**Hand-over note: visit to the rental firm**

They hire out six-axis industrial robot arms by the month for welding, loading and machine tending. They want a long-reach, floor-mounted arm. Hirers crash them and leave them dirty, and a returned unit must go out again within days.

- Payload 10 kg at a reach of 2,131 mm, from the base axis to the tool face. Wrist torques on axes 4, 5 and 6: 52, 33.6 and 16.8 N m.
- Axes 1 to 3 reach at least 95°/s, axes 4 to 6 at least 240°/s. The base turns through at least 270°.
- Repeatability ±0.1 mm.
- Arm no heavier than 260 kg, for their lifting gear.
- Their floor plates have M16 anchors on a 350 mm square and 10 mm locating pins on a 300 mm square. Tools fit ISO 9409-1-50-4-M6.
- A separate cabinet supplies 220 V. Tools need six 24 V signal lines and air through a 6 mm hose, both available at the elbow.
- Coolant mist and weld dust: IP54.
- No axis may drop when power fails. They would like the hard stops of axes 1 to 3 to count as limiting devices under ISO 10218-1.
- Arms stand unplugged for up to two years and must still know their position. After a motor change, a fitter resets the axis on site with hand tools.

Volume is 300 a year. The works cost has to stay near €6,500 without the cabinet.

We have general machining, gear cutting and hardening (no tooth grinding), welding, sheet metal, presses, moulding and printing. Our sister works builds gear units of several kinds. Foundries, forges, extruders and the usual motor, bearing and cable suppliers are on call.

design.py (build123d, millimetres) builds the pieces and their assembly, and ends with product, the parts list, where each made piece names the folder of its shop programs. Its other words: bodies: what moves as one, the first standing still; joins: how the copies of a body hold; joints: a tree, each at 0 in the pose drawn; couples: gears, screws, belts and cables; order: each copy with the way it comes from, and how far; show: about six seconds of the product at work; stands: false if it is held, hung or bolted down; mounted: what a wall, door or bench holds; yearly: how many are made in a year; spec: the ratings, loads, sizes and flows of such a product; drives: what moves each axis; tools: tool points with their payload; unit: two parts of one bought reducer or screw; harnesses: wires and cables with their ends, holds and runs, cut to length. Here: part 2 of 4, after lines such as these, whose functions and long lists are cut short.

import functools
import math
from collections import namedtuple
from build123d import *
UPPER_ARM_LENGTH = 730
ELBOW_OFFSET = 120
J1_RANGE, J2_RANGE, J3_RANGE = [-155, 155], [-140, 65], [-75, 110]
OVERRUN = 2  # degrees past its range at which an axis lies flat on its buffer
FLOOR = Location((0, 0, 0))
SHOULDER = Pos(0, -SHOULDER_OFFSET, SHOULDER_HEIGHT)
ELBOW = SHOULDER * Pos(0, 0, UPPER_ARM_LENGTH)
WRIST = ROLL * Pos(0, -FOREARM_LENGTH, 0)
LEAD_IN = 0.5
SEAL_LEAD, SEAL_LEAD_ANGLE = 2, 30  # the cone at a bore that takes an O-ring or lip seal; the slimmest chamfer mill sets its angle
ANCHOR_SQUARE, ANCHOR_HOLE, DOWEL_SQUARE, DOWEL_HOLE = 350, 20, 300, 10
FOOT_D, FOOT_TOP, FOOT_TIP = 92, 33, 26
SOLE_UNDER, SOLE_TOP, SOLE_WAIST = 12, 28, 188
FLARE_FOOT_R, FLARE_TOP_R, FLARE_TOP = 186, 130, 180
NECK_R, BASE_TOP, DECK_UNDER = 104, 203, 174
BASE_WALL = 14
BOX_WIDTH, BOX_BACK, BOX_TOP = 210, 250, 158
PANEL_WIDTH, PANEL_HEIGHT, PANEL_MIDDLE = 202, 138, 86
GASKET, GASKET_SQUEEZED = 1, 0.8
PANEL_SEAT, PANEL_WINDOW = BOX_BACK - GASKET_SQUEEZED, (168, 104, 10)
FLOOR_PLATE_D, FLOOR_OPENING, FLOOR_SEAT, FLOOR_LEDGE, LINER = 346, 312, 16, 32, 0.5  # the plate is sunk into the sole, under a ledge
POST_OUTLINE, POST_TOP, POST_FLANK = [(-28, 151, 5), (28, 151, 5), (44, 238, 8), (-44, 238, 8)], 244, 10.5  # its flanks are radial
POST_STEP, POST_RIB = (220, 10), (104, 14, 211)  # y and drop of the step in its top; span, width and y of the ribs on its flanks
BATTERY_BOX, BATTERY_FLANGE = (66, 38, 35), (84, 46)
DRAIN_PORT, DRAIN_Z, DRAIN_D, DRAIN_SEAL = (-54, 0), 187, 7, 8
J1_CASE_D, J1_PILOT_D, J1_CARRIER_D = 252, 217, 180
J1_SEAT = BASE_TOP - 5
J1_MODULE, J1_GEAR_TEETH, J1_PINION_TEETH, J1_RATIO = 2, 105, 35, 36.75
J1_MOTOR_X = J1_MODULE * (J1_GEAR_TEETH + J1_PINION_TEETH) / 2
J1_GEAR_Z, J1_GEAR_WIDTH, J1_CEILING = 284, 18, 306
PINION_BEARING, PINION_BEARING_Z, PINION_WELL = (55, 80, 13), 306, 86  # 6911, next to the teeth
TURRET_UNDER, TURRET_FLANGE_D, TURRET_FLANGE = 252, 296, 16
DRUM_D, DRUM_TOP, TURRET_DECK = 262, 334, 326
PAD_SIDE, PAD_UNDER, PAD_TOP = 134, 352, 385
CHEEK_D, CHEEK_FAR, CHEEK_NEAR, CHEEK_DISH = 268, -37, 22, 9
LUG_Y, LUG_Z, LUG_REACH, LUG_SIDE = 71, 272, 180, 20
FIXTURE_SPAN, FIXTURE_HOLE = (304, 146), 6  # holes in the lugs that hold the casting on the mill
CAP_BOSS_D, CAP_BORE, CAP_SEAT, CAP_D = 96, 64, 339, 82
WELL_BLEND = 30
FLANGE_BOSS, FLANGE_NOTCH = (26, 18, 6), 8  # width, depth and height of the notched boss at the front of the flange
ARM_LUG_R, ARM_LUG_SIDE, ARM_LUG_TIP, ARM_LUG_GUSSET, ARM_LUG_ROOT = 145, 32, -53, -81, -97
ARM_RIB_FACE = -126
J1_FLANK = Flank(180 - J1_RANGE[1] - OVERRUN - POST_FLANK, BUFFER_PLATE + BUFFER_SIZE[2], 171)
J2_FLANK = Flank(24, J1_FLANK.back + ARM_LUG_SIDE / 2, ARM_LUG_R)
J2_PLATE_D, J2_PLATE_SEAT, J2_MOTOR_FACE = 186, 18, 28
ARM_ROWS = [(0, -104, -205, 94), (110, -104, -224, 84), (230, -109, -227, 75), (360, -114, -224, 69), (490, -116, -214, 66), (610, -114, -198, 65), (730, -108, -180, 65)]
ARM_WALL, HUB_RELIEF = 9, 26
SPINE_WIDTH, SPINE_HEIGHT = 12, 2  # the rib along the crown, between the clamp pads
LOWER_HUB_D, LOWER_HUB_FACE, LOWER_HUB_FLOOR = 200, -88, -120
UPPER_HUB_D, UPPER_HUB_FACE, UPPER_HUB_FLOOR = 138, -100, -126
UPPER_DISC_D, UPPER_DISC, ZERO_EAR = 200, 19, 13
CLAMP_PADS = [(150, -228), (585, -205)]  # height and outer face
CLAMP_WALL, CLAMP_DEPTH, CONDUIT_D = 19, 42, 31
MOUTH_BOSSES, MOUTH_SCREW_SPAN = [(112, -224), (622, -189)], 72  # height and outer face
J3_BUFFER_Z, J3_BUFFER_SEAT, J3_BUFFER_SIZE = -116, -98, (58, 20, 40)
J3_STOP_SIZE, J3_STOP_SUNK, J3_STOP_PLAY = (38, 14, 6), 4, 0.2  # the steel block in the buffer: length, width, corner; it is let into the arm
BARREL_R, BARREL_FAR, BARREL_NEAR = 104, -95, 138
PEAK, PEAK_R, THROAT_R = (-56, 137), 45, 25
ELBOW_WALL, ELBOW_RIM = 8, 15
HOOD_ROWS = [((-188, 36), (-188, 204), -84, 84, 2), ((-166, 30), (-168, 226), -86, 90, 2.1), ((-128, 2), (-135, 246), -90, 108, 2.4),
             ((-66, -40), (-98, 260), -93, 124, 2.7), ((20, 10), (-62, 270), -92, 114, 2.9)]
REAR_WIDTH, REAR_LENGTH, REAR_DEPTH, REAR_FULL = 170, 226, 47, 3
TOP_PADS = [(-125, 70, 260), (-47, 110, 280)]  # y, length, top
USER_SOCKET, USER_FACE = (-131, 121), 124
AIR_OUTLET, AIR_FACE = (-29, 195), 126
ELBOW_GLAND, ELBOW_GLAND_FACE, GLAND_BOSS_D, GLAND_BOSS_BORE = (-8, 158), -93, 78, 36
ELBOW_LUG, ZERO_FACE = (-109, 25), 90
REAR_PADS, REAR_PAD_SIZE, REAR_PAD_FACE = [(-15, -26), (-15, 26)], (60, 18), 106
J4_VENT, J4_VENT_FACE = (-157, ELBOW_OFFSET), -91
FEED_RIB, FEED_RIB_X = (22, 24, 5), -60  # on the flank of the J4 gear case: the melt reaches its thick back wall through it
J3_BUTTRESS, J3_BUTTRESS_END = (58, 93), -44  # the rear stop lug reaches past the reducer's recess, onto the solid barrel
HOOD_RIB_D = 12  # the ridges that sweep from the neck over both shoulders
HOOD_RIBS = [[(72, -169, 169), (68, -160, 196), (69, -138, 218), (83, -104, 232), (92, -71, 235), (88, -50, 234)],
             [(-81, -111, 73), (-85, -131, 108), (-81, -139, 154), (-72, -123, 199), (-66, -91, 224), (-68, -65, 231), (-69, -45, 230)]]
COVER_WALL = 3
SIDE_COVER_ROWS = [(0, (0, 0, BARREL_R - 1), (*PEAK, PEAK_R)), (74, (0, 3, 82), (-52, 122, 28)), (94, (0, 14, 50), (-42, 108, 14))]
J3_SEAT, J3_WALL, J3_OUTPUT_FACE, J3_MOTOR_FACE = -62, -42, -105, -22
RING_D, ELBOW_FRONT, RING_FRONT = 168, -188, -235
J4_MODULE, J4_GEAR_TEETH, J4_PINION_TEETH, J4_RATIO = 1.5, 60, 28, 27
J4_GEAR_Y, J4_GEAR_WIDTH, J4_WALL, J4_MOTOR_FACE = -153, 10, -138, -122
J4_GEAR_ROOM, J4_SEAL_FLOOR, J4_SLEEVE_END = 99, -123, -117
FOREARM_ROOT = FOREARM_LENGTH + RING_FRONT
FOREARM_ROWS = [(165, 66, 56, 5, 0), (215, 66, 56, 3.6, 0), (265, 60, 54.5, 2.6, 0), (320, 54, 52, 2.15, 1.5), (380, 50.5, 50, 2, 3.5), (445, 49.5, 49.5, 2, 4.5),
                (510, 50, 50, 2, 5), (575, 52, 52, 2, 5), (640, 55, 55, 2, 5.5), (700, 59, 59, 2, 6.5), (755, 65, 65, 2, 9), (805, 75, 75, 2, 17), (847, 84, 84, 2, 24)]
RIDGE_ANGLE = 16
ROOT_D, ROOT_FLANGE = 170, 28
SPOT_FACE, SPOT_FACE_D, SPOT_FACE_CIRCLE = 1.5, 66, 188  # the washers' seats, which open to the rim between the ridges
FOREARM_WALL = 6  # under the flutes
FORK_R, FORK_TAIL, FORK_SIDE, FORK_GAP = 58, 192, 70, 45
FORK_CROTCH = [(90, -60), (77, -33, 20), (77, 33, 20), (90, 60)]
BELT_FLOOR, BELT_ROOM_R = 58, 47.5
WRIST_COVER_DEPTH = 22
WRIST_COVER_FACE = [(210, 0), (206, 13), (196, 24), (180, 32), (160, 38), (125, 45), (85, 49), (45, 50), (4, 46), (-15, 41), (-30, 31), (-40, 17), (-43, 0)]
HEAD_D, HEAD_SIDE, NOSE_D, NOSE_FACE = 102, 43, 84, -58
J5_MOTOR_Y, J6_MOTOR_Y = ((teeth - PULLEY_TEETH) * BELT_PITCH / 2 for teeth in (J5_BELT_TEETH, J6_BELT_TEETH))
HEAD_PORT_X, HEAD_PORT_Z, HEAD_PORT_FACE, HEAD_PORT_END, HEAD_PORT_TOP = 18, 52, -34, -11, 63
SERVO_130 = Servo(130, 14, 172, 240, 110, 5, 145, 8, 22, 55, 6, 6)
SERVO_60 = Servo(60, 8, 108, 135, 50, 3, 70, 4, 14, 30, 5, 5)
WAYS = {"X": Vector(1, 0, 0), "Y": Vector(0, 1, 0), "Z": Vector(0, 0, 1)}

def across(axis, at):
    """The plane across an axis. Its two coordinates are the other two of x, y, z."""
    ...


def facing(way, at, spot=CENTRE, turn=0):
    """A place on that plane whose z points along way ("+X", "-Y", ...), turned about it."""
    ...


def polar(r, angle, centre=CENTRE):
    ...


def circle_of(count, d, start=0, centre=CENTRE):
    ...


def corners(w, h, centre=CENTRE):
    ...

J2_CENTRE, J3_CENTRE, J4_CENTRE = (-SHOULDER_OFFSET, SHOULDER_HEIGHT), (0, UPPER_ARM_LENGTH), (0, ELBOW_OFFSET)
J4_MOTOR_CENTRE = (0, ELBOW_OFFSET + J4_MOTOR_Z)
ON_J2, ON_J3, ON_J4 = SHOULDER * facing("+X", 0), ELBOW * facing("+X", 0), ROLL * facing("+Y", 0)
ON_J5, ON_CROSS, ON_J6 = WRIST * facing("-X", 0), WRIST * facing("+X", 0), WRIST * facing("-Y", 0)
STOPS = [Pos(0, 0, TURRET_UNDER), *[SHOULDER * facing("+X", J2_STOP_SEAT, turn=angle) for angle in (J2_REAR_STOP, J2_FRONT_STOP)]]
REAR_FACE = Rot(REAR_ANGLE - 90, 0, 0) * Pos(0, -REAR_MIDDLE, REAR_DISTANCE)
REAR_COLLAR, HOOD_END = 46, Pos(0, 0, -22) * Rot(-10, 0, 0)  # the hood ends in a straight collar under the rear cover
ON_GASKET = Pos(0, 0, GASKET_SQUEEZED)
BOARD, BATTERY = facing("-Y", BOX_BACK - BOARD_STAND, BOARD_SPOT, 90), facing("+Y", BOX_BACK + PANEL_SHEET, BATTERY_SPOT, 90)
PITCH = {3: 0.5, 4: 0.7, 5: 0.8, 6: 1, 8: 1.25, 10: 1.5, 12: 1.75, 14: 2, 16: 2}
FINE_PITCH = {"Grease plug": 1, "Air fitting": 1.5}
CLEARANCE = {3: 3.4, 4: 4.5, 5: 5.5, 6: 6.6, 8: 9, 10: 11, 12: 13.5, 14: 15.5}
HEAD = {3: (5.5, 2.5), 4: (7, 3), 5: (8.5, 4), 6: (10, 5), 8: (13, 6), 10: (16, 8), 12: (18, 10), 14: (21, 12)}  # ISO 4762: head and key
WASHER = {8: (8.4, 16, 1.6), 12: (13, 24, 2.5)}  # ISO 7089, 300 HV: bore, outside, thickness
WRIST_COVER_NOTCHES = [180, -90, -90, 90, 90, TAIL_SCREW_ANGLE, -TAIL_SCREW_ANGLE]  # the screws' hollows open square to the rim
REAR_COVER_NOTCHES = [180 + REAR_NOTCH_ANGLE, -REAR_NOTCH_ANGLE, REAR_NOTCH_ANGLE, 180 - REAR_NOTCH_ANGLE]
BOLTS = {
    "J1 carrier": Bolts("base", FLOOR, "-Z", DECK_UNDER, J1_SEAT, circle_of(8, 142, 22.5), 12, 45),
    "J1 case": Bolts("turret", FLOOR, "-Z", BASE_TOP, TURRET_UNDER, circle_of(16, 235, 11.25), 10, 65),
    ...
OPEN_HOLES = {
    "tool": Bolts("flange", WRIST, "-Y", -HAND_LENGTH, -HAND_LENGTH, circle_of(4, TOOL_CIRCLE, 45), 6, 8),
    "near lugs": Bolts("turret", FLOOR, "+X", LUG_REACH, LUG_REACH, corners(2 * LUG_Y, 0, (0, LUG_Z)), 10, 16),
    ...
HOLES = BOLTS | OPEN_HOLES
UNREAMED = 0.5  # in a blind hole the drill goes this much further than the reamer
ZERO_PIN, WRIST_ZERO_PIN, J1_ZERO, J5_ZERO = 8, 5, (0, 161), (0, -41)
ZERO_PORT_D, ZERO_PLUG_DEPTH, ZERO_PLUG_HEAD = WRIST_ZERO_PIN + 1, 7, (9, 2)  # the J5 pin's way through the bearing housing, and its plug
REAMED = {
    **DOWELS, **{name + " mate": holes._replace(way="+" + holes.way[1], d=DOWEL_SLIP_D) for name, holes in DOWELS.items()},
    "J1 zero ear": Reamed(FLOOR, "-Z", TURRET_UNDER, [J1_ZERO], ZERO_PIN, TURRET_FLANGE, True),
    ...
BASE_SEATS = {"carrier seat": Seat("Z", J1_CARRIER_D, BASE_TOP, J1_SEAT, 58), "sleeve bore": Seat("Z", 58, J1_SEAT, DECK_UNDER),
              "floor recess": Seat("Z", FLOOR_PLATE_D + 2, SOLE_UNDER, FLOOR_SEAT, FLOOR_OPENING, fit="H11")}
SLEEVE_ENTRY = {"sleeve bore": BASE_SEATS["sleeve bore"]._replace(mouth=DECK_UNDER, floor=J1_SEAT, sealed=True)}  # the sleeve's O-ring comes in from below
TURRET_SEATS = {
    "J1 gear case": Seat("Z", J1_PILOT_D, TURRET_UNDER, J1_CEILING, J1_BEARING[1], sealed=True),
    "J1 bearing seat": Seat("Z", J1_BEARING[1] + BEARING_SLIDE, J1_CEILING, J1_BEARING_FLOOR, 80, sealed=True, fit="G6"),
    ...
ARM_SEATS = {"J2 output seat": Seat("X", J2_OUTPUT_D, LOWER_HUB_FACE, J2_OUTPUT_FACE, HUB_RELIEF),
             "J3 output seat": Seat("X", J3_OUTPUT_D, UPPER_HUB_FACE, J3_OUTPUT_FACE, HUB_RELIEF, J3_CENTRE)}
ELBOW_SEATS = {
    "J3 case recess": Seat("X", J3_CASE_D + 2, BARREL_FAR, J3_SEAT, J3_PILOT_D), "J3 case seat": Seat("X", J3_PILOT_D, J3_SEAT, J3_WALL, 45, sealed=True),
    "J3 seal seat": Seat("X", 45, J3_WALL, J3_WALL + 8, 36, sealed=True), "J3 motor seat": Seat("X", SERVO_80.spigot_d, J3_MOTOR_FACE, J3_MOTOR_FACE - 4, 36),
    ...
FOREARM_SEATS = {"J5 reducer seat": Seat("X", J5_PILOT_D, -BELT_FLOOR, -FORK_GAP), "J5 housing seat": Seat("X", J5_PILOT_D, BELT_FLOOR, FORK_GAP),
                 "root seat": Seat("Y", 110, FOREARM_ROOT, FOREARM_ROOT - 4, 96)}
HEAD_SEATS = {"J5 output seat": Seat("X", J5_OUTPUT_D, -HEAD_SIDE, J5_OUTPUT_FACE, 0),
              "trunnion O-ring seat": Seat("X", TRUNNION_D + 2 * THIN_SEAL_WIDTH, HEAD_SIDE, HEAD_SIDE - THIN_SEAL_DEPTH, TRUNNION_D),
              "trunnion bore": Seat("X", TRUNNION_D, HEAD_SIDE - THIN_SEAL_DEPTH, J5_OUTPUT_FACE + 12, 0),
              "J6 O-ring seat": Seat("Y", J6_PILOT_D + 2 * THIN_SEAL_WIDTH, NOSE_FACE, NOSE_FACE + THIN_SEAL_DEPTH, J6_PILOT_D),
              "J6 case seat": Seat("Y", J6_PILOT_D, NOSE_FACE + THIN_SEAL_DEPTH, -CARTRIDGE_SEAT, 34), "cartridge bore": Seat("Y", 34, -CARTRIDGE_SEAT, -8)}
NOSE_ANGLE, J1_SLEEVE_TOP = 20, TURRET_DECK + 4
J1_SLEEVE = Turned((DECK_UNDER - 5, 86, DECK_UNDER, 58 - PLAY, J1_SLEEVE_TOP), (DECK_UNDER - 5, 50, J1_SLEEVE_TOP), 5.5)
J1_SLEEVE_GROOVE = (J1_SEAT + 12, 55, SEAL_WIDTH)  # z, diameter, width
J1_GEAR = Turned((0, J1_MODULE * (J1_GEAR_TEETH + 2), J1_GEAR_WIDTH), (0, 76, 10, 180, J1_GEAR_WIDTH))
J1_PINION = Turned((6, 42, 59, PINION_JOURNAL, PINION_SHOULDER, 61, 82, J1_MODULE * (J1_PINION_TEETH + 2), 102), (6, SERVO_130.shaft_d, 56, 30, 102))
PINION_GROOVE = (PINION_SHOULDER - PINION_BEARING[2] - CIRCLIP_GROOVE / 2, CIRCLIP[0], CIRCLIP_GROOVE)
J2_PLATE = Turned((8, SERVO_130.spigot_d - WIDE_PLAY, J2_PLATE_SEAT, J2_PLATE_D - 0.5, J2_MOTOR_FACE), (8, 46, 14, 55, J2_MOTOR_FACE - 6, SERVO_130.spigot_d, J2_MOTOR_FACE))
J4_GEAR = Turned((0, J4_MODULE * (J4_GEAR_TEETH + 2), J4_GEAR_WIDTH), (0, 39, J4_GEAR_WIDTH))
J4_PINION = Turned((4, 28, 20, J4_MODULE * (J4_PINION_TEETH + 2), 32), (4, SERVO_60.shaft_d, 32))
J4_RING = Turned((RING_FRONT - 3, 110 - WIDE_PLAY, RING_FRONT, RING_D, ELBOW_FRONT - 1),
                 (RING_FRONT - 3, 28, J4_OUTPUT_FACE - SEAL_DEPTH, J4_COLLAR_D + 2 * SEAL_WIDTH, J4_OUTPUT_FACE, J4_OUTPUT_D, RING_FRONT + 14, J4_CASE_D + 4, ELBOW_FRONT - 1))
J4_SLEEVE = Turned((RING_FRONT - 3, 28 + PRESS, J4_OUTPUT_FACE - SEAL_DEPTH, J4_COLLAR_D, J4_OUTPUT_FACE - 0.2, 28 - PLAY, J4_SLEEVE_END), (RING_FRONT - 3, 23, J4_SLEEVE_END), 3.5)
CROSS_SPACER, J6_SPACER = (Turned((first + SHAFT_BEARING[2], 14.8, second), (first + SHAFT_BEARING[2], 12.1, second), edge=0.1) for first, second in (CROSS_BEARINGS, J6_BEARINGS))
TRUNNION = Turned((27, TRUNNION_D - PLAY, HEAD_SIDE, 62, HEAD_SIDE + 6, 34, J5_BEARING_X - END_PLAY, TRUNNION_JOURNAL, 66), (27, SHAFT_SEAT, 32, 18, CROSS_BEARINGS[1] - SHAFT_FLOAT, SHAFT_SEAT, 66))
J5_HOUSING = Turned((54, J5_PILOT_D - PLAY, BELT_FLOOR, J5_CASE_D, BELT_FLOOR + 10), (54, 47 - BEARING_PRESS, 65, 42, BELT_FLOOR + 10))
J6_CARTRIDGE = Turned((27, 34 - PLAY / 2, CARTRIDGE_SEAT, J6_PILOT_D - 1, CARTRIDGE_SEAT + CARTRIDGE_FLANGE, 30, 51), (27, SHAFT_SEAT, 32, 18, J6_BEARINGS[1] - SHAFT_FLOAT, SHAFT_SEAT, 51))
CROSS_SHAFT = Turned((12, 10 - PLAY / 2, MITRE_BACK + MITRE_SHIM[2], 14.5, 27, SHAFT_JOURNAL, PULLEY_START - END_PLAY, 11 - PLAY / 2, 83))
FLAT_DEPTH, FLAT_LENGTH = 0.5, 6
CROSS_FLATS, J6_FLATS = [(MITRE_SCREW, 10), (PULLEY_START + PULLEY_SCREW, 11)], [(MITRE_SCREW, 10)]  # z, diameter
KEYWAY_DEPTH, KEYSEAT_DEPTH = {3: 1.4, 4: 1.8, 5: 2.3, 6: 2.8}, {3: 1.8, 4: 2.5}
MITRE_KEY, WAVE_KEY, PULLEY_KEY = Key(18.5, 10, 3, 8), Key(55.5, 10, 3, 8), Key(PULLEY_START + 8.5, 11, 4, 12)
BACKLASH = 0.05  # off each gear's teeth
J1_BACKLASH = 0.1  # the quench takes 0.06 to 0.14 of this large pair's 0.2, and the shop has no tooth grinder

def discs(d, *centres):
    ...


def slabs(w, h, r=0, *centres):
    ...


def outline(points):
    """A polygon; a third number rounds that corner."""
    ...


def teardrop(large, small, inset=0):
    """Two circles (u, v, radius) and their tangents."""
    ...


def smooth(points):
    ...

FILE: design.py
def on_oval(a, b, full, angle, hollow=0):
    """Half axes a and b. full: 2 is an ellipse, 5 nearly square."""
    c, s = polar(1, angle)
    r = (abs(c) ** full + abs(s) ** full) ** (-1 / full)
    return Vector((a * r - hollow) * c, (b * r - hollow) * s)


def oval(a, b, full):
    return smooth([on_oval(a, b, full, angle) for angle in range(-90, 270, 15)])


def fluted(a, b, full, depth):
    """An oval with six flutes between narrow ridges."""
    edges = []
    for ridge in range(0, 360, 60):
        edges.append(Edge.make_spline([on_oval(a, b, full, ridge + t * RIDGE_ANGLE / 2) for t in (-1, 0, 1)], parameters=[0, 1, 2]))
        edges.append(Edge.make_spline([on_oval(a, b, full, ridge + 30 + t * (30 - RIDGE_ANGLE / 2), depth * (1 - abs(t) ** 2.5)) for t in (-1, -0.5, 0, 0.5, 1)], parameters=[0, 1, 2, 3, 4]))
    return Face(Wire(edges))


def involute_teeth(module, teeth, backlash):
    """A 20 degree spur gear with a tooth on +x."""
    pitch_r = module * teeth / 2
    base_r, tip_r, root_r = pitch_r * math.cos(math.radians(20)), pitch_r + module, pitch_r - 1.25 * module

    def half_tooth(r):
        roll, at_pitch = math.acos(min(base_r / r, 1)), math.radians(20)
        return math.degrees((math.pi * module / 2 - backlash) / (2 * pitch_r) + math.tan(at_pitch) - at_pitch - math.tan(roll) + roll)

    edges, radii, step = [], (root_r, pitch_r, tip_r), 360 / teeth
    for angle in (step * k for k in range(teeth)):
        rising, falling = ([polar(r, angle + side * half_tooth(r)) for r in radii] for side in (-1, 1))
        edges += [Edge.make_three_point_arc(*rising), Edge.make_line(rising[2], falling[2]), Edge.make_three_point_arc(*falling[::-1]),
                  Edge.make_line(falling[0], polar(root_r, angle + step - half_tooth(root_r)))]
    return Face(Wire(edges))


# ================================================================ features, which act on the part that is being built
CUT = Mode.SUBTRACT


def pad(sketch, axis, start, end, mode=Mode.ADD):
    return extrude(across(axis, start) * sketch, amount=abs(end - start), dir=WAYS[axis] * math.copysign(1, end - start), mode=mode)


def pocket(sketch, axis, start, end):
    pad(sketch, axis, start, end, CUT)


def rounded_pad(sketch, axis, start, end, r):
    with BuildPart() as part:
        pad(sketch, axis, start, end)
        fillet(part.edges().group_by(Axis((0, 0, 0), WAYS[axis] * (end - start)))[-1], r)
    return part.part


def spun(points):
    """The solid that (radius, z) points sweep about z."""
    return Solid.revolve(Face(Wire.make_polygon([(r, 0, z) for r, z in points])), 360, Axis.Z)


def steps(row):
    return [(row[k] / 2, row[k + side]) for k in range(1, len(row), 2) for side in (-1, 1)]


def section_of(piece):
    """The (radius, z) lines of a turned piece's outside and bore, with every outer corner chamfered."""
    lines = []
    for row, metal in ((piece.outside, -1), (piece.bore, 1)):
        line, points = [], steps(row)
        for k, (r, z) in enumerate(points):
            along = -1 if k % 2 else 1
            rise = (points[k - along][0] - r) * metal if 0 < k < len(points) - 1 else math.inf
            line += [(r + metal * piece.edge, z), (r, z + along * piece.edge)][::along] if rise > 1.5 * piece.edge else [(r, z + along * piece.edge * (rise > 0))]
        lines.append(line)
    if piece.nose:
        r, z = steps(piece.outside)[-1]
        lines[0][-2:] = [(r, z - piece.nose), (r - piece.nose * math.tan(math.radians(NOSE_ANGLE)), z)]
    return lines


def turn(piece):
    outside, bore = section_of(piece)
    revolve(Plane.XZ * outline(outside + (bore[::-1] or [(0, outside[-1][1]), (0, outside[0][1])])), Axis.Z)


def groove(z, root, width):
    pocket(discs(2 * root).cut(discs(root)), "Z", z - width / 2, z + width / 2)


def lead_in(seat):
    """Width and depth of the chamfer at a seat's mouth."""
    return (SEAL_LEAD * math.tan(math.radians(SEAL_LEAD_ANGLE)), SEAL_LEAD) if seat.sealed else (LEAD_IN, LEAD_IN)


def bore_seats(seats):
    for seat in seats.values():
        r, depth, (wide, deep) = seat.d / 2, abs(seat.floor - seat.mouth), lead_in(seat)
        place = facing(("+" if seat.mouth > seat.floor else "-") + seat.axis, seat.mouth, seat.centre)
        add(place * spun([(0, 0), (r + wide, 0), (r, -deep), (r, -depth), (0, -depth)]), mode=CUT)


def places(name, home=FLOOR):
    """Where the screws of a set sit, seen from the piece that stands at home; z points out of their heads."""
    bolts = HOLES[name]
    return [home.inverse() * bolts.frame * facing(bolts.way, bolts.seat, spot) for spot in bolts.spots]


def grip(bolts):
    return (bolts.seat - bolts.face) * int(bolts.way[0] + "1")


def pitch_of(bolts):
    return FINE_PITCH.get(bolts.kind, PITCH[bolts.size])


def hole_depths(bolts):
    """Depth of the thread and of the tap drill."""
    thread = bolts.length - grip(bolts) + 2 * pitch_of(bolts)
    return (bolts.through, bolts.through) if bolts.through else (thread, bolts.passage or thread + 2 * pitch_of(bolts))


def tap(home, *names):
    holes = []
    for name in names:
        bolts = HOLES[name]
        (thread, drilled), r, core = hole_depths(bolts), bolts.size / 2, (bolts.size - pitch_of(bolts)) / 2
        end = [(0, -thread)] if bolts.through else [(core, -thread), (core, -drilled), (0, -drilled - core * math.tan(math.radians(20)))]
        holes += [place * Pos(0, 0, -grip(bolts)) * spun([(0, 0), (r, 0), (r, -thread), *end]) for place in places(name, home)]
    add(holes, mode=CUT)


def counterbore_d(bolts):
    return (WASHER[bolts.size][1] if bolts.washer else HEAD[bolts.size][0]) + (1 if bolts.size < 8 else 2)


def drill(home, *names):
    """Clearance holes, with their counterbores or countersinks."""
    holes = []
    for name in names:
        bolts = HOLES[name]
        r, wide, cone = CLEARANCE[bolts.size] / 2, counterbore_d(bolts) / 2, 1.12 * bolts.size
        floor = -WASHER[bolts.size][2] if bolts.washer else 0
        mouth = [(0, bolts.sink), (wide, bolts.sink), (wide, floor)] if bolts.sink else [(0, 0)]
        shank = [(cone, 0), (r, r - cone)] if bolts.kind == "Sunk screw" else [(r, floor)]
        end = [*shank, (r, -grip(bolts)), (0, -grip(bolts))] if grip(bolts) else [(0, 0)]
        holes += [place * spun(mouth + end) for place in places(name, home)]
    add(holes, mode=CUT)


def mouths(name, home=FLOOR):
    holes = REAMED[name]
    return [home.inverse() * holes.frame * facing(holes.way, holes.face, spot) for spot in holes.spots]


def ream(home, *names):
    holes = []
    for name in names:
        r, depth = REAMED[name].d / 2, REAMED[name].depth
        end = [(0, -depth)] if REAMED[name].through else [(r - 0.1, -depth), (r - 0.1, -depth - UNREAMED), (0, -depth - UNREAMED - (r - 0.1) * math.tan(math.radians(20)))]
        holes += [place * spun([(0, 0), (r, 0), (r, -depth), *end]) for place in mouths(name, home)]
    add(holes, mode=CUT)


def keyway(shaft, start, end):
    reach = shaft.shaft_d / 2 + KEYWAY_DEPTH[shaft.key]
    pocket(slabs(reach, shaft.key, 0, (reach / 2, 0)), "Z", start, end)


def key_outline(key):
    return teardrop(*[(0, side * (key.length - key.key) / 2, key.key / 2) for side in (-1, 1)])


def key_place(key):
    """The floor of a keyseat."""
    return facing("+X", key.shaft_d / 2 - KEYSEAT_DEPTH[key.key], (0, key.z))


def keyseats(*keys):
    for key in keys:
        extrude(key_place(key) * key_outline(key), amount=key.key, dir=WAYS["X"], mode=CUT)


ZERO_MARK = (2, 0.5, 14)  # width, depth, length


def zero_mark(axis, surface, edge):
    width, depth, length = ZERO_MARK
    pocket(slabs(width, 2 * length, width / 2 - 0.01, (0, edge)), axis, surface - depth, surface + 1)


# ================================================================ base
def flare(inset, under, top):
    with BuildSketch() as sketch:
        with BuildLine():
            curve = Spline((FLARE_FOOT_R - inset, SOLE_TOP - 4), (160 - inset, 54), (138 - inset, 108), (FLARE_TOP_R - inset, top - 10))
            edge = TangentArc(curve @ 1, (FLARE_TOP_R - inset - 10, top), tangent=(0, 1))
            Polyline(edge @ 1, (0, top), (0, under), (FLARE_FOOT_R - inset, under), curve @ 0)
        make_face()
    return Plane.XZ * sketch.sketch


def sole():
    """A square plate whose sides are drawn in between the feet."""
    half, edge = ANCHOR_SQUARE / 2 - 18, ANCHOR_SQUARE / 2 + FOOT_TIP
    with BuildSketch() as sketch:
        with BuildLine():
            for c, s in ((1, 0), (0, 1), (-1, 0), (0, -1)):
                start, waist, end, beyond = [(c * u - s * v, s * u + c * v) for u, v in ((edge, -half), (SOLE_WAIST, 0), (edge, half), (half, edge))]
                ThreePointArc(start, waist, end)
                Line(end, beyond)
        make_face()
    return sketch.sketch


@functools.cache
def base_casting():
    corner = ANCHOR_SQUARE / math.sqrt(2)
    foot = outline([(corner - 48, -FOOT_D / 2, 4), (corner + FOOT_TIP, -FOOT_D / 2, 45), (corner + FOOT_TIP, FOOT_D / 2, 45), (corner - 48, FOOT_D / 2, 4)])
    with BuildPart() as part:
        revolve(flare(0, SOLE_UNDER, FLARE_TOP), Axis.Z)
        pad(outline([(-BOX_WIDTH / 2, SOLE_UNDER), (BOX_WIDTH / 2, SOLE_UNDER), (BOX_WIDTH / 2, BOX_TOP, 14), (-BOX_WIDTH / 2, BOX_TOP, 14)]), "Y", 40, PANEL_SEAT)
        fillet(part.edges(Select.NEW).filter_by_position(Axis.Z, SOLE_UNDER + 1, BOX_TOP + 1), 6)
        pad(outline(POST_OUTLINE), "Z", BOX_TOP - 1, POST_TOP)
        fillet(part.edges(Select.NEW) + part.edges().group_by(Axis.Z)[-1], 4)
        pocket(slabs(60, 60, 3, (POST_STEP[0] + 30, POST_TOP - POST_STEP[1] + 30)), "X", -BOX_WIDTH / 2, BOX_WIDTH / 2)
        add(rounded_pad(slabs(*POST_RIB[:2], 5, (0, POST_RIB[2])), "Z", BOX_TOP - 1, POST_TOP - POST_STEP[1] - 1, 3))
        pad(discs(2 * NECK_R), "Z", FLARE_TOP, BASE_TOP)
        pad(slabs(16, 20, 7, (0, DRAIN_Z - 2)), "X", BOLTS["J1 drain"].face, 8 - NECK_R)
        add(rounded_pad(sole(), "Z", SOLE_UNDER, SOLE_TOP, 3))
        add([Rot(0, 0, angle) * rounded_pad(foot, "Z", 0, FOOT_TOP, 3) for angle in (45, 135, 225, 315)])
        revolve(flare(BASE_WALL, 0, DECK_UNDER - 8), Axis.Z, mode=CUT)
        pocket(discs(2 * (NECK_R - BASE_WALL)), "Z", DECK_UNDER - 8, DECK_UNDER)
        pad(discs(FLOOR_PLATE_D).cut(discs(FLOOR_OPENING)), "Z", SOLE_UNDER, FLOOR_LEDGE)
        pocket(slabs(*PANEL_WINDOW, (0, PANEL_MIDDLE)), "Y", 0, BOX_BACK)
        pocket(outline([(-18, 163, 5), (18, 163, 5), (29, 224, 5), (-29, 224, 5)]), "Z", PANEL_MIDDLE, POST_TOP - POST_STEP[1] - 10)
    return part.part


def make_base():
    with BuildPart() as part:
        add(base_casting())
        bore_seats(BASE_SEATS)
        bore_seats(SLEEVE_ENTRY)
        pocket(discs(ANCHOR_HOLE, *corners(ANCHOR_SQUARE, ANCHOR_SQUARE)), "Z", 0, FOOT_TOP)
        pocket(discs(DOWEL_HOLE, *corners(DOWEL_SQUARE, DOWEL_SQUARE)), "Z", 0, FOOT_TOP)
        drill(FLOOR, "J1 carrier")
        pocket(discs(DRAIN_D - 1, DRAIN_PORT), "Z", DRAIN_Z, J1_SEAT)
        tap(FLOOR, "J1 sleeve", "J1 drain", "base earth", "panel", "floor plate", "rating plate")
        ream(FLOOR, "J1 zero post")
    return part.part


# ================================================================ turret
def turret_rib():
    """The apron that sweeps from the drum up under the cheek."""
    rows = [(296, -122, -66, 70), (345, -200, -44, 66), (400, -256, -35, 62), (458, -288, -28, 36)]  # z, front, far side, near side
    crest = [(-320, 462), (-263, 437, 60), (-212, 404, 40), (-160, 338, 50), (-120, 329), (-100, TURRET_DECK - 1), (60, TURRET_DECK - 1), (60, 462)]
    with BuildPart() as part:
        loft([Pos((far + near) / 2, (front - 36) / 2, z) * oval((near - far) / 2, (-36 - front) / 2, 3.2) for z, front, far, near in rows])
        pocket(outline(crest), "X", -100, 100)
    return part.part


def well_blend():
    """The hollows that run from the drum into the pinion's well."""
    with BuildSketch() as sketch:
        add([discs(DRUM_D - 6), discs(100, (J1_MOTOR_X, 0))])
        fillet([corner for corner in sketch.vertices() if abs(corner.Y) > 1], WELL_BLEND)
        Circle(TURRET_FLANGE_D / 2 - 4, mode=Mode.INTERSECT)
        Circle(DRUM_D / 2 - 9, mode=CUT)
    return sketch.sketch


def on_flank(flank, along):
    """A point of a stop block's flank, at along from its buffer's middle."""
    return polar(-flank.back, flank.angle, polar(flank.r + along, flank.angle - 90))


def both_sides(half):
    return half + [(-p[0], *p[1:]) for p in half[::-1]]


def j1_stop_outline():
    """A wedge on a foot that follows the J1 ring."""
    return outline([*both_sides([(38, -122, 2), (43, -141.5, 2), (*on_flank(J1_FLANK, -24.5), 5.5), (*on_flank(J1_FLANK, 19), 1)]), (0, -131, J1_CASE_D / 2 + 2)])


def j2_stop_outline(margin=0):
    flank = J2_FLANK._replace(back=J2_FLANK.back - margin)
    return outline(both_sides([(*on_flank(flank, -21 - margin / 2), 1 + margin), (*on_flank(flank, 19 + 1.5 * margin), 1 + margin)]))

@functools.cache
def turret_casting():
    r, motor = CHEEK_D / 2, (J1_MOTOR_X, 0)
    with BuildPart() as part:
        pad(discs(CHEEK_D, J2_CENTRE), "X", CHEEK_FAR, CHEEK_NEAR)
        pad(outline([polar(r, 236, J2_CENTRE), (-120, 300), (-45, 300), polar(r, 4, J2_CENTRE)]), "X", CHEEK_FAR, CHEEK_NEAR)
        fillet(part.edges().group_by(Axis.X)[-1].filter_by(lambda edge: edge.center().Z > 301), 5)
        pocket(discs(CHEEK_D - 22, J2_CENTRE), "X", CHEEK_DISH, CHEEK_NEAR)
        pocket(outline([(-215, 400), (-135, DRUM_TOP, 8), (-56, DRUM_TOP, 8), (-50, 480)]), "X", CHEEK_DISH, CHEEK_NEAR)
        add(ON_J2 * spun([(0, CHEEK_DISH), (106, CHEEK_DISH), (102, CHEEK_NEAR), (100, CHEEK_NEAR + 2), (0, CHEEK_NEAR + 2)]))
        pad(slabs(10, 100, 3, (-100, 375)), "X", CHEEK_DISH, CHEEK_NEAR - 2)
        add(turret_rib().cut(ON_J2 * Solid.make_cylinder(J2_PLATE_D / 2 + 6, 100)))
        revolve(Plane.XZ * outline([(0, TURRET_UNDER), (TURRET_FLANGE_D / 2, TURRET_UNDER), (TURRET_FLANGE_D / 2, TURRET_UNDER + TURRET_FLANGE, 3),
                                    (DRUM_D / 2, TURRET_UNDER + TURRET_FLANGE, 6), (DRUM_D / 2 - 2, DRUM_TOP, 4), (118, DRUM_TOP, 3), (116, TURRET_DECK), (0, TURRET_DECK)]), Axis.Z)
        pad(outline([(-62, 566), (-62, 528), (98, TURRET_DECK), (122, TURRET_DECK)]), "X", CHEEK_FAR + 4, -12)  # rear strut
        pad(discs(CAP_BOSS_D), "Z", TURRET_DECK, CAP_SEAT - 2)
        pad(discs(CAP_D), "Z", TURRET_DECK, CAP_SEAT)
        (wide, deep, high), flange_top = FLANGE_BOSS, TURRET_UNDER + TURRET_FLANGE
        boss = slabs(wide, deep, 3, (0, deep / 2 + 3.5 - TURRET_FLANGE_D / 2)).cut(slabs(FLANGE_NOTCH, deep, 2, (0, -TURRET_FLANGE_D / 2)))
        pad(boss, "Z", flange_top - 1, flange_top + high)
        add(Pos(motor) * spun([(0, 268), (36, 268), (47, 273), (52, 284), (54, PAD_UNDER), (0, PAD_UNDER)]))
        pad(well_blend(), "Z", TURRET_UNDER + TURRET_FLANGE - 1, DRUM_TOP - 5)
        pad(teardrop((0, TURRET_FLANGE_D / 2 - 12, 22), (*J1_ZERO, 10)), "Z", TURRET_UNDER, TURRET_UNDER + TURRET_FLANGE)  # zeroing ear
        pad(discs(22, (0, 325)), "X", J1_MOTOR_X, BOLTS["J1 filler"].face)
        add(rounded_pad(slabs(PAD_SIDE, PAD_SIDE, 10, motor), "Z", PAD_TOP, PAD_UNDER, 2.5))
        pad(slabs(LUG_SIDE, LUG_SIDE, 4, *OPEN_HOLES["near lugs"].spots), "X", -LUG_REACH, LUG_REACH)
        pad(teardrop((*polar(r - 8, 90, J2_CENTRE), 24), (*polar(r + 22, 90, J2_CENTRE), 11)), "X", -28, -12)  # zeroing ear
        pad(teardrop((*polar(r - 16, 30, J2_CENTRE), 22), (*polar(r + 4, 30, J2_CENTRE), 10)), "X", -14, CHEEK_DISH)
        add([stop * pad(j2_stop_outline(2), "Z", 0, 28, Mode.PRIVATE) for stop in STOPS[1:]])
        pocket(discs(PINION_WELL - 4, motor), "Z", 280, TURRET_SEATS["pinion bearing seat"].floor)  # pinion well
        pocket(discs(PINION_WELL, motor), "Z", TURRET_SEATS["pinion bearing seat"].mouth, PAD_TOP)
        pocket(discs(CAP_BORE), "Z", J1_CEILING, CAP_SEAT)
    return part.part


def make_turret():
    with BuildPart() as part:
        add(turret_casting())
        bore_seats(TURRET_SEATS)
        ream(FLOOR, "J1 zero ear", "J2 zero ear", "J1 stop", "J2 stop 1", "J2 stop 2")
        pocket(discs(FIXTURE_HOLE, *corners(*FIXTURE_SPAN)), "Z", LUG_Z - LUG_SIDE / 2, LUG_Z + LUG_SIDE / 2)
        tap(FLOOR, "J1 case", "J1 motor", "J1 stop", "J1 filler", "J1 vent", "J2 stop 1", "J2 stop 2", "J2 case", "J2 motor", "J2 vent",
            "bracket", "cap", "turret posts", "near lugs", "far lugs")
    return part.part


# ================================================================ upper arm
def arm_section(z, inner, crown, half, wall=0):
    """A D: flat toward the robot's middle, crowned on the outside."""
    side = [(inner - wall, half - wall, 13 - wall), (crown + 43 + wall / 2, half - 5 - wall, 30 - wall), (crown + wall, 0.42 * half - wall / 3, 30 - wall)]
    return Pos(0, 0, z) * outline(side + [(x, -y, r) for x, y, r in side[::-1]])


def arm_spine():
    (low, pad_face), (high, _) = CLAMP_PADS
    half = [(-SPINE_HEIGHT, SPINE_WIDTH / 2 - SPINE_HEIGHT), (SPINE_HEIGHT, SPINE_WIDTH / 2 + SPINE_HEIGHT)]
    with BuildPart() as part:
        loft([Pos(crown, 0, z) * outline(half + [(x, -y) for x, y in half[::-1]]) for z, _, crown, _ in ARM_ROWS])
        pad(slabs(-2 * pad_face, 2 * SPINE_WIDTH), "Z", low + 12, high - 12, Mode.INTERSECT)
    return part.part


@functools.cache
def upper_arm_casting():
    top = UPPER_ARM_LENGTH
    with BuildPart() as room:
        loft([arm_section(*row, ARM_WALL) for row in ARM_ROWS])
        pad(slabs(300, top - 150, 0, (0, top / 2 + 15)), "X", -300, 0, Mode.INTERSECT)
        for z, x in CLAMP_PADS:
            pocket(slabs(130, 24, 0, (0, z)), "X", x, x + CLAMP_WALL)
        for k, (_, x) in enumerate(MOUTH_BOSSES):
            pocket(discs(11, *BOLTS[f"mouth {k + 1}"].spots), "X", x, x + 16)
        pocket(slabs(200, 44, 0, (0, ARM_LUG_R)), "X", ARM_LUG_ROOT, ARM_RIB_FACE)  # a rib leads the stop lug's load into both side walls
        pocket(slabs(44, 18, 8, (0, top + J3_BUFFER_Z)), "X", J3_BUFFER_SEAT, -127)
    with BuildPart() as part:
        loft([arm_section(*row) for row in ARM_ROWS])
        add(rounded_pad(discs(LOWER_HUB_D), "X", LOWER_HUB_FACE, -182, 18))
        add(rounded_pad(discs(UPPER_HUB_D, J3_CENTRE), "X", UPPER_HUB_FACE, -158, 12))
        pocket(outline([(-140, -110), (-178, 10, 200), (-240, 135), (-260, 135), (-260, -110)]), "Y", -120, 120)
        pocket(outline([(-128, top + 75), (-215, top - 105), (-260, top - 105), (-260, top + 75)]), "Y", -120, 120)
        add(rounded_pad(discs(UPPER_DISC_D, J3_CENTRE), "X", UPPER_HUB_FACE, UPPER_HUB_FACE - UPPER_DISC, 3))
        for angle in range(0, 360, 60):
            add(facing("-X", UPPER_HUB_FACE, J3_CENTRE, angle) * pad(outline([(60, 10), (95, 10), (95, UPPER_DISC + 1), (60, 31)]), "Y", -4, 4, Mode.PRIVATE))
        pad(teardrop((-86, top + 19, 19), (ELBOW_LUG[0], top + ELBOW_LUG[1], 11)), "X", UPPER_HUB_FACE, UPPER_HUB_FACE - ZERO_EAR)
        add(rounded_pad(slabs(ARM_LUG_SIDE, ARM_LUG_SIDE, 4, (0, ARM_LUG_R)), "X", ARM_LUG_GUSSET, ARM_LUG_TIP, 2))  # J2 stop lug
        loft([across("X", x) * slabs(ARM_LUG_SIDE + 3 * more, ARM_LUG_SIDE + more, 4, (0, ARM_LUG_R)) for x, more in ((ARM_LUG_GUSSET, 0), (ARM_LUG_ROOT, 6))])
        pad(slabs(56, 72, 6, (0, 131)), "X", -110, ARM_LUG_ROOT)
        pad(slabs(J3_BUFFER_SIZE[0] + 4, 30, 6, (0, top + J3_BUFFER_Z - 3)), "X", -120, J3_BUFFER_SEAT)
        for k, (_, x) in enumerate(MOUTH_BOSSES):
            pad(discs(12, *BOLTS[f"mouth {k + 1}"].spots), "X", x, x + 20)
        for z, x in CLAMP_PADS:
            pad(slabs(52, 26, 12, (0, z)), "X", x, x + CLAMP_WALL - 2)
        add(arm_spine())
        add(room.part, mode=CUT)
        pocket(teardrop((0, 0, 80), (0, 74, 40)), "X", LOWER_HUB_FLOOR - 2, -260)  # the conduit's mouths
        pocket(teardrop((0, top, 55), (0, top - 72, 38)), "X", UPPER_HUB_FLOOR - 2, -260)
        for seat in ARM_SEATS.values():
            pocket(discs(HUB_RELIEF, seat.centre), "X", seat.mouth, seat.floor - 1)
    return part.part


def make_upper_arm():
    with BuildPart() as part:
        add(upper_arm_casting())
        bore_seats(ARM_SEATS)
        drill(SHOULDER, "J2 output", "J3 output", "clamp 1", "clamp 2")
        pocket(slabs(*J3_STOP_SIZE, (0, UPPER_ARM_LENGTH + J3_BUFFER_Z)), "X", J3_BUFFER_SEAT, J3_BUFFER_SEAT - J3_STOP_SUNK)
        ream(SHOULDER, "J2 zero lug", "J3 zero ear")
        tap(SHOULDER, "J2 filler", "J3 filler", "J3 buffer", "arm earth", "mouth 1", "mouth 2")
    return part.part


# ================================================================ elbow
def rear_outline(inset=0):
    return oval(REAR_WIDTH / 2 - inset, REAR_LENGTH / 2 - inset, REAR_FULL)


def hood(wall=0):
    """The housing of J4, which fans out from the round neck to the slanting rear face; with a wall, the room in it."""
    sections = []
    for low, high, far, near, full in HOOD_ROWS[bool(wall):]:
        lean = math.degrees(math.atan2(low[0] - high[0], high[1] - low[1]))
        place = Pos((far + near) / 2, (low[0] + high[0]) / 2, (low[1] + high[1]) / 2) * Rot(lean - 90, 0, 0)
        sections.append(place * oval((near - far) / 2 - wall, math.dist(low, high) / 2 - wall, full))
    sections.append(REAR_FACE * HOOD_END * rear_outline(ELBOW_RIM - 2 if wall else 2))
    return Solid.make_loft([section.outer_wire() for section in sections])


def j3_stop_lug(limit):
    """The lug whose flank lies flat on the buffer's end when J3 overruns that limit.
    The front one leans on the zeroing lug; the rear one has a buttress that runs in under the rear cover's rim."""
    side, flank, tip = math.copysign(1, limit), J3_BUFFER_SIZE[0] / 2, J3_BUFFER_Z - 11
    back = [(13, tip, 4), (20, -112, 3), (51, -104, 16), (59, -52), (40, -66)] if limit > 0 else [(11, tip, 5), (29, -83)]
    return Rot(0, 0, limit + side * OVERRUN) * outline([(side * (flank + u), *rest) for u, *rest in [(0, -95), (0, tip, 2), *back]])


def hood_rib(points):
    path = Edge.make_spline([Vector(point) for point in points])
    return Solid.sweep(Face(Wire.make_circle(HOOD_RIB_D / 2, Plane(path @ 0, z_dir=path % 0))), path)


@functools.cache
def elbow_casting():
    ends = SIDE_COVER_ROWS[0][1:]
    with BuildPart() as room:
        add(hood(ELBOW_WALL + 1))
        add(REAR_FACE * pad(rear_outline(ELBOW_RIM), "Z", -REAR_COLLAR, 1, Mode.PRIVATE))
        pad(teardrop(*ends, ELBOW_WALL - 1), "X", J3_MOTOR_FACE - 3, BARREL_NEAR - 20)
        pad(teardrop(*ends, ELBOW_RIM), "X", BARREL_NEAR - 20, BARREL_NEAR)
        pocket(discs(2 * BARREL_R - 3), "X", -120, J3_MOTOR_FACE - 3)
        pocket(discs(120), "X", -120, J3_MOTOR_FACE)
        pocket(teardrop((*J4_CENTRE, 59), (*J4_MOTOR_CENTRE, 45)), "Y", ELBOW_FRONT, J4_MOTOR_FACE)
        pocket(discs(74, ELBOW_GLAND), "X", -120, ELBOW_GLAND_FACE + 22)
        pocket(discs(26, AIR_OUTLET), "X", AIR_FACE - 36, 140)
        pocket(discs(22, J4_VENT), "X", -120, -50)
        pocket(slabs(*FEED_RIB, (FEED_RIB_X, ELBOW_OFFSET)), "Y", ELBOW_FRONT, J4_MOTOR_FACE)
        add(REAR_FACE * pad(discs(12, *BOLTS["rear cover"].spots), "Z", -18, 0, Mode.PRIVATE), mode=CUT)
        for k, (y, length, top) in enumerate(TOP_PADS):
            pocket(discs(16, *OPEN_HOLES[f"top pad {k + 1}"].spots), "Z", top - 24, top)
    with BuildPart() as part:
        pad(discs(2 * BARREL_R), "X", -200, 250)
        add(hood())
        fillet(part.edges(Select.NEW), THROAT_R)
        pocket(slabs(400, 400), "X", BARREL_FAR, -200)
        pocket(slabs(400, 400), "X", BARREL_NEAR, 250)
        pad(teardrop(*ends), "X", -40, BARREL_NEAR)
        add(REAR_FACE * pad(rear_outline(), "Z", -REAR_COLLAR, 0, Mode.PRIVATE))
        pad(teardrop((0, ELBOW_OFFSET + 70, 28), (0, ELBOW_OFFSET + 96, 17)), "Y", ELBOW_FRONT, -150)
        for y, length, top in TOP_PADS:
            pad(slabs(length, 18, 8, (0, y)), "Z", top - 34, top)
        loft([across("X", x) * slabs(side, side, r, USER_SOCKET) for x, side, r in ((82, 84, 40), (98, 56, 21), (111, 42, 10), (USER_FACE, 36, 5))])
        pad(teardrop((-50, 150, 34), (*AIR_OUTLET, 19)), "X", 70, AIR_FACE)
        for points in HOOD_RIBS:
            add(hood_rib(points))
        pad(slabs(20, 34, 3, (ELBOW_FRONT + 11, ELBOW_OFFSET)), "X", 70, ZERO_FACE)
        pad(discs(GLAND_BOSS_D, ELBOW_GLAND), "X", ELBOW_GLAND_FACE, -60)
        pad(teardrop((-90, 22, 22), (ELBOW_LUG[0] - 8, ELBOW_LUG[1] + 4, 19)), "X", BARREL_FAR, -62)  # J3 zeroing lug, then the stop lugs
        pad(j3_stop_lug(J3_RANGE[0]), "X", BARREL_FAR, -66)
        pad(j3_stop_lug(J3_RANGE[1]), "X", BARREL_FAR, J3_BUTTRESS_END)
        pad(slabs(*REAR_PAD_SIZE, 5, *REAR_PADS), "Y", REAR_PAD_FACE, BARREL_R - 10)
        pad(discs(16, *BOLTS["J3 vent"].spots), "Y", REAR_PAD_FACE, BARREL_R - 4)
        pad(discs(18, J4_VENT), "X", J4_VENT_FACE, -80)
        add(room.part, mode=CUT)
        pad(discs(48, J4_CENTRE), "Y", J4_MOTOR_FACE, J4_SEAL_FLOOR + 4)  # the J4 seal's shoulder
        pocket(discs(ELBOW_SEATS["J4 seal seat"].inner, J4_CENTRE), "Y", J4_WALL, J4_SEAL_FLOOR + 4)
        pocket(teardrop((*J4_CENTRE, J4_GEAR_ROOM / 2 + 1), (*J4_MOTOR_CENTRE, 35)), "Y", ELBOW_FRONT + 24, J4_WALL)  # J4 gear case
        pocket(discs(J4_GEAR_ROOM, J4_CENTRE), "Y", ELBOW_FRONT, ELBOW_FRONT + 24)
        pocket(discs(36), "X", BARREL_FAR, J3_MOTOR_FACE)
        pocket(discs(GLAND_BOSS_BORE, ELBOW_GLAND), "X", ELBOW_GLAND_FACE, -70)
    return part.part


def make_elbow():
    with BuildPart() as part:
        add(elbow_casting())
        bore_seats(ELBOW_SEATS)
        pocket(discs(20, USER_SOCKET), "X", 80, USER_FACE)
        tap(ELBOW, "J3 case", "J3 motor", "J3 vent", "J4 case", "J4 motor", "J4 filler", "J4 vent", "side cover", "rear cover",
            "user socket", "zero plate", "gland 2", "elbow post", "air outlet", "top pad 1", "top pad 2", "rear pads")
        ream(ELBOW, "J3 zero lug")
    return part.part


# ================================================================ forearm and wrist head
def fork_outline(r):
    return teardrop((0, 0, r), (FORK_TAIL, 0, r))


TIE_BRIDGE = (282, -10)  # y and top


@functools.cache
def forearm_casting():
    with BuildPart() as room:
        loft([across("Y", y) * oval(min(a - flute - FOREARM_WALL, 46 if y < 400 else 56), min(b - flute - FOREARM_WALL, 47 if y < 400 else 56), full)
              for y, a, b, full, flute in FOREARM_ROWS])
        pad(discs(96), "Y", FOREARM_ROOT - ROOT_FLANGE - 3, FOREARM_ROOT)
        pad(outline([(82.5, -33, 4), (94, -50, 6), (215, -50, 20), (236, 0, 40), (215, 50, 20), (94, 50, 6), (82.5, 33, 4)]), "X", -49, 49)
        pocket(Pos(TIE_BRIDGE) * (slabs(40, 50, 4, (0, -25)).cut(slabs(20, 14, 4, (0, -16)))), "X", -5, 5)
    with BuildPart() as part:
        pad(fork_outline(FORK_R), "X", -FORK_SIDE, FORK_SIDE)
        pocket(outline([(-70, -60), *FORK_CROTCH, (-70, 60)]), "X", -FORK_GAP, FORK_GAP)
        loft([across("Y", y) * fluted(*section) for y, *section in FOREARM_ROWS])
        pad(discs(ROOT_D), "Y", FOREARM_ROOT - ROOT_FLANGE, FOREARM_ROOT)
        add(room.part, mode=CUT)
        for side, y in ((-1, J5_MOTOR_Y), (1, J6_MOTOR_Y)):  # belt rooms and motor windows
            pocket(fork_outline(BELT_ROOM_R - 3), "X", side * (BELT_FLOOR + 3), side * FORK_SIDE)
            pocket(slabs(64, 63, 4, (y + 1, 0)), "X", side * 40, side * FORK_SIDE)
            pocket(slabs(24, 30, 4, (y, -side * 29)), "X", side * 40, side * FORK_SIDE)
        pocket(slabs(46, 84, 10, (J5_MOTOR_Y + 6, 0)), "X", 40, FORK_SIDE)  # windows to the motors' plugs
        pocket(slabs(70, 84, 32, (J6_MOTOR_Y + 6, 0)), "X", -40, -FORK_SIDE)
    return part.part


def make_forearm():
    with BuildPart() as part:
        add(forearm_casting())
        for side in (-1, 1):
            pocket(fork_outline(BELT_ROOM_R), "X", side * BELT_FLOOR, side * FORK_SIDE)
        bore_seats(FOREARM_SEATS)
        pocket(discs(SPOT_FACE_D, *circle_of(6, SPOT_FACE_CIRCLE, 30)), "Y", FOREARM_ROOT - ROOT_FLANGE - SPOT_FACE, FOREARM_ROOT - ROOT_FLANGE + SPOT_FACE)
        drill(WRIST, "forearm")
        ream(WRIST, "forearm mate", "J5 zero cheek")
        tap(WRIST, "J5 case", "J5 housing", "J5 plate", "J6 plate", "wrist cover 1", "wrist cover 2")
    return part.part


@functools.cache
def wrist_head_casting():
    with BuildPart() as part:
        pad(discs(HEAD_D), "X", -HEAD_D, HEAD_D)
        pad(discs(NOSE_D), "Y", NOSE_FACE, 0)
        fillet(part.edges(Select.NEW), 5)
        pad(discs(2 * HEAD_D), "X", -HEAD_SIDE, HEAD_SIDE, Mode.INTERSECT)
        for x, z in BOLTS["head plug"].spots:
            pad(teardrop((x, 30, 14), (x, z, 9)), "Y", BOLTS["head plug"].face, -5)
            pad(discs(10, (x, HEAD_PORT_END)), "Z", z, HEAD_PORT_TOP)
    return part.part


def make_wrist_head():
    with BuildPart() as part:
        add(wrist_head_casting())
        bore_seats(HEAD_SEATS)
        drill(WRIST, "J5 output")
        tap(WRIST, "trunnion", "cartridge", "J6 case", "head plug")
        tap(WRIST, "head drilling")  # these join filler and vent to the gear chamber
        ream(WRIST, "J5 zero head")
        zero_mark("Z", NOSE_D / 2, NOSE_FACE)
    return part.part


# ================================================================ moulded covers, each with its rim on z = 0
SCALLOP_RUN_OUT = 20


def scallops(name, wall, height, spread, outward=()):
    """The hollows in which a cover's screws sit; with a wall, the bulges that they make inside. outward: the angle at which each opens through the rim."""
    bolts = BOLTS[name]
    r, floor = HEAD[bolts.size][0] / 2 + 1.5 + wall, -2 if wall else bolts.seat
    if outward:
        notch = loft([Pos(0, 0, z) * teardrop((0, 0, half), (SCALLOP_RUN_OUT, 0, half)) for z, half in ((floor, r), (height, r + spread))], mode=Mode.PRIVATE)
        add([Pos(spot) * Rot(0, 0, angle) * notch for spot, angle in zip(bolts.spots, outward)], mode=CUT)
    else:
        add([Pos(spot) * spun([(0, floor), (r, floor), (r + spread, height), (0, height)]) for spot in bolts.spots], mode=CUT)


def side_cover_form(wall=0):
    lower = (0, wall / 2, wall)
    with BuildPart() as part:
        loft([Pos(0, 0, z - drop) * teardrop(large, small, wall) for (z, large, small), drop in zip(SIDE_COVER_ROWS, lower)], ruled=True)
        fillet(part.edges().group_by(Axis.Z)[-1] + part.edges().group_by(Axis.Z)[-3], 7 - wall)
        scallops("side cover", wall, 76, 5)
    return part.part


def rear_cover_form(wall=0):
    a, b = REAR_WIDTH / 2 - wall, REAR_LENGTH / 2 - wall
    with BuildPart() as part:
        loft([oval(a, b, REAR_FULL), Pos(0, 0, REAR_DEPTH - 10 - wall / 2) * oval(a - 5, b - 9, REAR_FULL), Pos(0, 0, REAR_DEPTH - wall) * oval(a - 15, b - 24, REAR_FULL)], ruled=True)
        loft([Pos(0, 0, REAR_DEPTH - wall - 1) * slabs(84 - wall, 150 - wall / 2, 20), Pos(0, 0, REAR_DEPTH + 12 - wall) * slabs(64 - wall, 116 - wall / 2, 12)])
        scallops("rear cover", wall, REAR_DEPTH + 2, 3, REAR_COVER_NOTCHES)
    return part.part


def wrist_cover_form(wall=0):
    r = FORK_R - wall
    rim = [*[polar(r, 22.5 * k, (FORK_TAIL, 0)) for k in range(4)], (FORK_TAIL - 10, r), (FORK_TAIL - 52, r), (FORK_TAIL / 2, r), (52, r), (10, r), *[polar(r, 112.5 + 22.5 * k) for k in range(4)]]

    def level(half, z, shrink=0):
        half = [(u - shrink * (u - FORK_TAIL / 2) / (FORK_TAIL / 2 + FORK_R), v - shrink * v / FORK_R) for u, v in half]
        return Pos(0, 0, z) * smooth(half + [(u, -v) for u, v in half[-2:0:-1]])

    with BuildPart() as part:
        loft([level(rim, 0), level(rim, 7 - wall / 2, 0.5), level(WRIST_COVER_FACE, WRIST_COVER_DEPTH - wall, wall / 2)], ruled=True)
        scallops("wrist cover 1", wall, WRIST_COVER_DEPTH + 1, 0.6, WRIST_COVER_NOTCHES)
    return part.part


def screw_holes(name):
    bolts = BOLTS[name]
    return [Pos(*spot, -1) * Solid.make_cone(CLEARANCE[bolts.size] / 2, CLEARANCE[bolts.size] / 2 + 0.1, bolts.seat + 2) for spot in bolts.spots]


def cover(form, screws):
    with BuildPart() as part:
        add(form())
        add(form(COVER_WALL), mode=CUT)
        add(screw_holes(screws), mode=CUT)
    return part.part


def make_side_cover():
    return cover(side_cover_form, "side cover")


def make_rear_cover():
    return cover(rear_cover_form, "rear cover")


def make_wrist_cover():
    return cover(wrist_cover_form, "wrist cover 1")


def make_battery_cover():
    length, width, height = BATTERY_BOX
    with BuildPart() as part:
        pad(slabs(*BATTERY_FLANGE, 4), "Z", 0, COVER_WALL)
        add(rounded_pad(slabs(length, width, 6), "Z", 0, height, 4))
        pocket(slabs(length - 2 * COVER_WALL, width - 2 * COVER_WALL, 3), "Z", 0, height - COVER_WALL)
        drill(BATTERY * ON_GASKET, "battery cover")
    return part.part


def gasket(outer, inner, screws):
    with BuildPart() as part:
        pad(outer, "Z", 0, GASKET)
        pocket(inner, "Z", 0, GASKET)
        pocket(discs(CLEARANCE[BOLTS[screws].size], *BOLTS[screws].spots), "Z", 0, GASKET)
    return part.part


def make_side_gasket():
    return gasket(teardrop(*SIDE_COVER_ROWS[0][1:]), teardrop(*SIDE_COVER_ROWS[0][1:], ELBOW_RIM), "side cover")


def make_rear_gasket():
    return gasket(rear_outline(), rear_outline(ELBOW_RIM), "rear cover")


def make_wrist_gasket():
    return gasket(fork_outline(FORK_R), fork_outline(BELT_ROOM_R), "wrist cover 1")


def make_panel_gasket():
    return gasket(panel_outline(), slabs(*PANEL_WINDOW, (0, PANEL_MIDDLE)), "panel")


def make_floor_gasket():
    return gasket(discs(FLOOR_PLATE_D), discs(FLOOR_OPENING), "floor plate")


def make_cap_gasket():
    return gasket(discs(CAP_D), discs(CAP_BORE), "cap")


def make_battery_gasket():
    return gasket(slabs(*BATTERY_FLANGE, 4), slabs(*[size - 2 * COVER_WALL for size in BATTERY_BOX[:2]], 3), "battery cover")


# ================================================================ gears, sleeves, shafts and flanges
def turned(piece, home=FLOOR, drilled=(), tapped=()):
    with BuildPart() as part:
        turn(piece)
        if drilled:
            drill(home, *drilled)
        if tapped:
            tap(home, *tapped)
    return part.part


def hob(module, teeth, start, end, backlash=BACKLASH, phase=0):
    pocket(discs(module * (teeth + 4)).cut(Rot(0, 0, phase * 360 / teeth) * involute_teeth(module, teeth, backlash)), "Z", start, end)


J1_GEAR_PLACE, J4_GEAR_PLACE = Pos(0, 0, J1_GEAR_Z), ON_J4 * Pos(0, 0, J4_GEAR_Y)
GREASE_HOLE, GREASE_HOLES = 16, circle_of(6, 145)  # let fresh grease down into the reducer


def make_j1_centre_gear():
    with BuildPart() as part:
        turn(J1_GEAR)
        drill(J1_GEAR_PLACE, "J1 gear")
        pocket(discs(GREASE_HOLE, *GREASE_HOLES), "Z", 0, J1_GEAR_WIDTH)
        hob(J1_MODULE, J1_GEAR_TEETH, 0, J1_GEAR_WIDTH, J1_BACKLASH)
    return part.part


def make_j4_centre_gear():
    with BuildPart() as part:
        turn(J4_GEAR)
        drill(J4_GEAR_PLACE, "J4 gear")
        hob(J4_MODULE, J4_GEAR_TEETH, 0, J4_GEAR_WIDTH)
    return part.part


def pinion(blank, servo, module, teeth, backlash=BACKLASH):
    with BuildPart() as part:
        turn(blank)
        keyway(servo, blank.bore[0], blank.bore[2])
        hob(module, teeth, blank.outside[-3], blank.outside[-1], backlash, 0.5)
    return part.part

def make_j1_pinion():
    with BuildPart() as part:
        add(pinion(J1_PINION, SERVO_130, J1_MODULE, J1_PINION_TEETH, J1_BACKLASH))
        groove(*PINION_GROOVE)
    return part.part


def make_j4_pinion():
    return pinion(J4_PINION, SERVO_60, J4_MODULE, J4_PINION_TEETH)


def make_j1_sleeve():
    with BuildPart() as part:
        turn(J1_SLEEVE)
        drill(FLOOR, "J1 sleeve")
        groove(*J1_SLEEVE_GROOVE)
    return part.part


VENT_HOLE = 13.5


def make_j2_motor_plate():
    with BuildPart() as part:
        turn(J2_PLATE)
        drill(ON_J2, "J2 motor")
        pocket(discs(VENT_HOLE, *BOLTS["J2 vent"].spots), "Z", J2_PLATE_SEAT, J2_MOTOR_FACE)
    return part.part


def make_j4_ring():
    with BuildPart() as part:
        turn(J4_RING)
        drill(ON_J4, "J4 output")
        tap(ON_J4, "forearm")
        ream(ON_J4, "forearm")
        zero_mark("X", RING_D / 2, ELBOW_FRONT)
    return part.part


def make_j4_sleeve():
    return turned(J4_SLEEVE)


def make_trunnion():
    return turned(TRUNNION, ON_CROSS, ["trunnion"])


def make_j5_housing():
    with BuildPart() as part:
        turn(J5_HOUSING)
        drill(ON_CROSS, "J5 housing")
        pocket(discs(ZERO_PORT_D, J5_ZERO), "Z", BELT_FLOOR, J5_HOUSING.outside[-1])
    return part.part


def make_j6_cartridge():
    return turned(J6_CARTRIDGE, ON_J6, ["cartridge"])


def make_cross_spacer():
    return turned(CROSS_SPACER)


def make_j6_spacer():
    return turned(J6_SPACER)


def flats(spots):
    for z, d in spots:
        pocket(slabs(d, FLAT_LENGTH, 0, (0, z)), "Y", d / 2 - FLAT_DEPTH, d)


def make_cross_shaft():
    with BuildPart() as part:
        turn(CROSS_SHAFT)
        flats(CROSS_FLATS)
        keyseats(MITRE_KEY, PULLEY_KEY)
        tap(ON_CROSS, "belt flange 3")
    return part.part
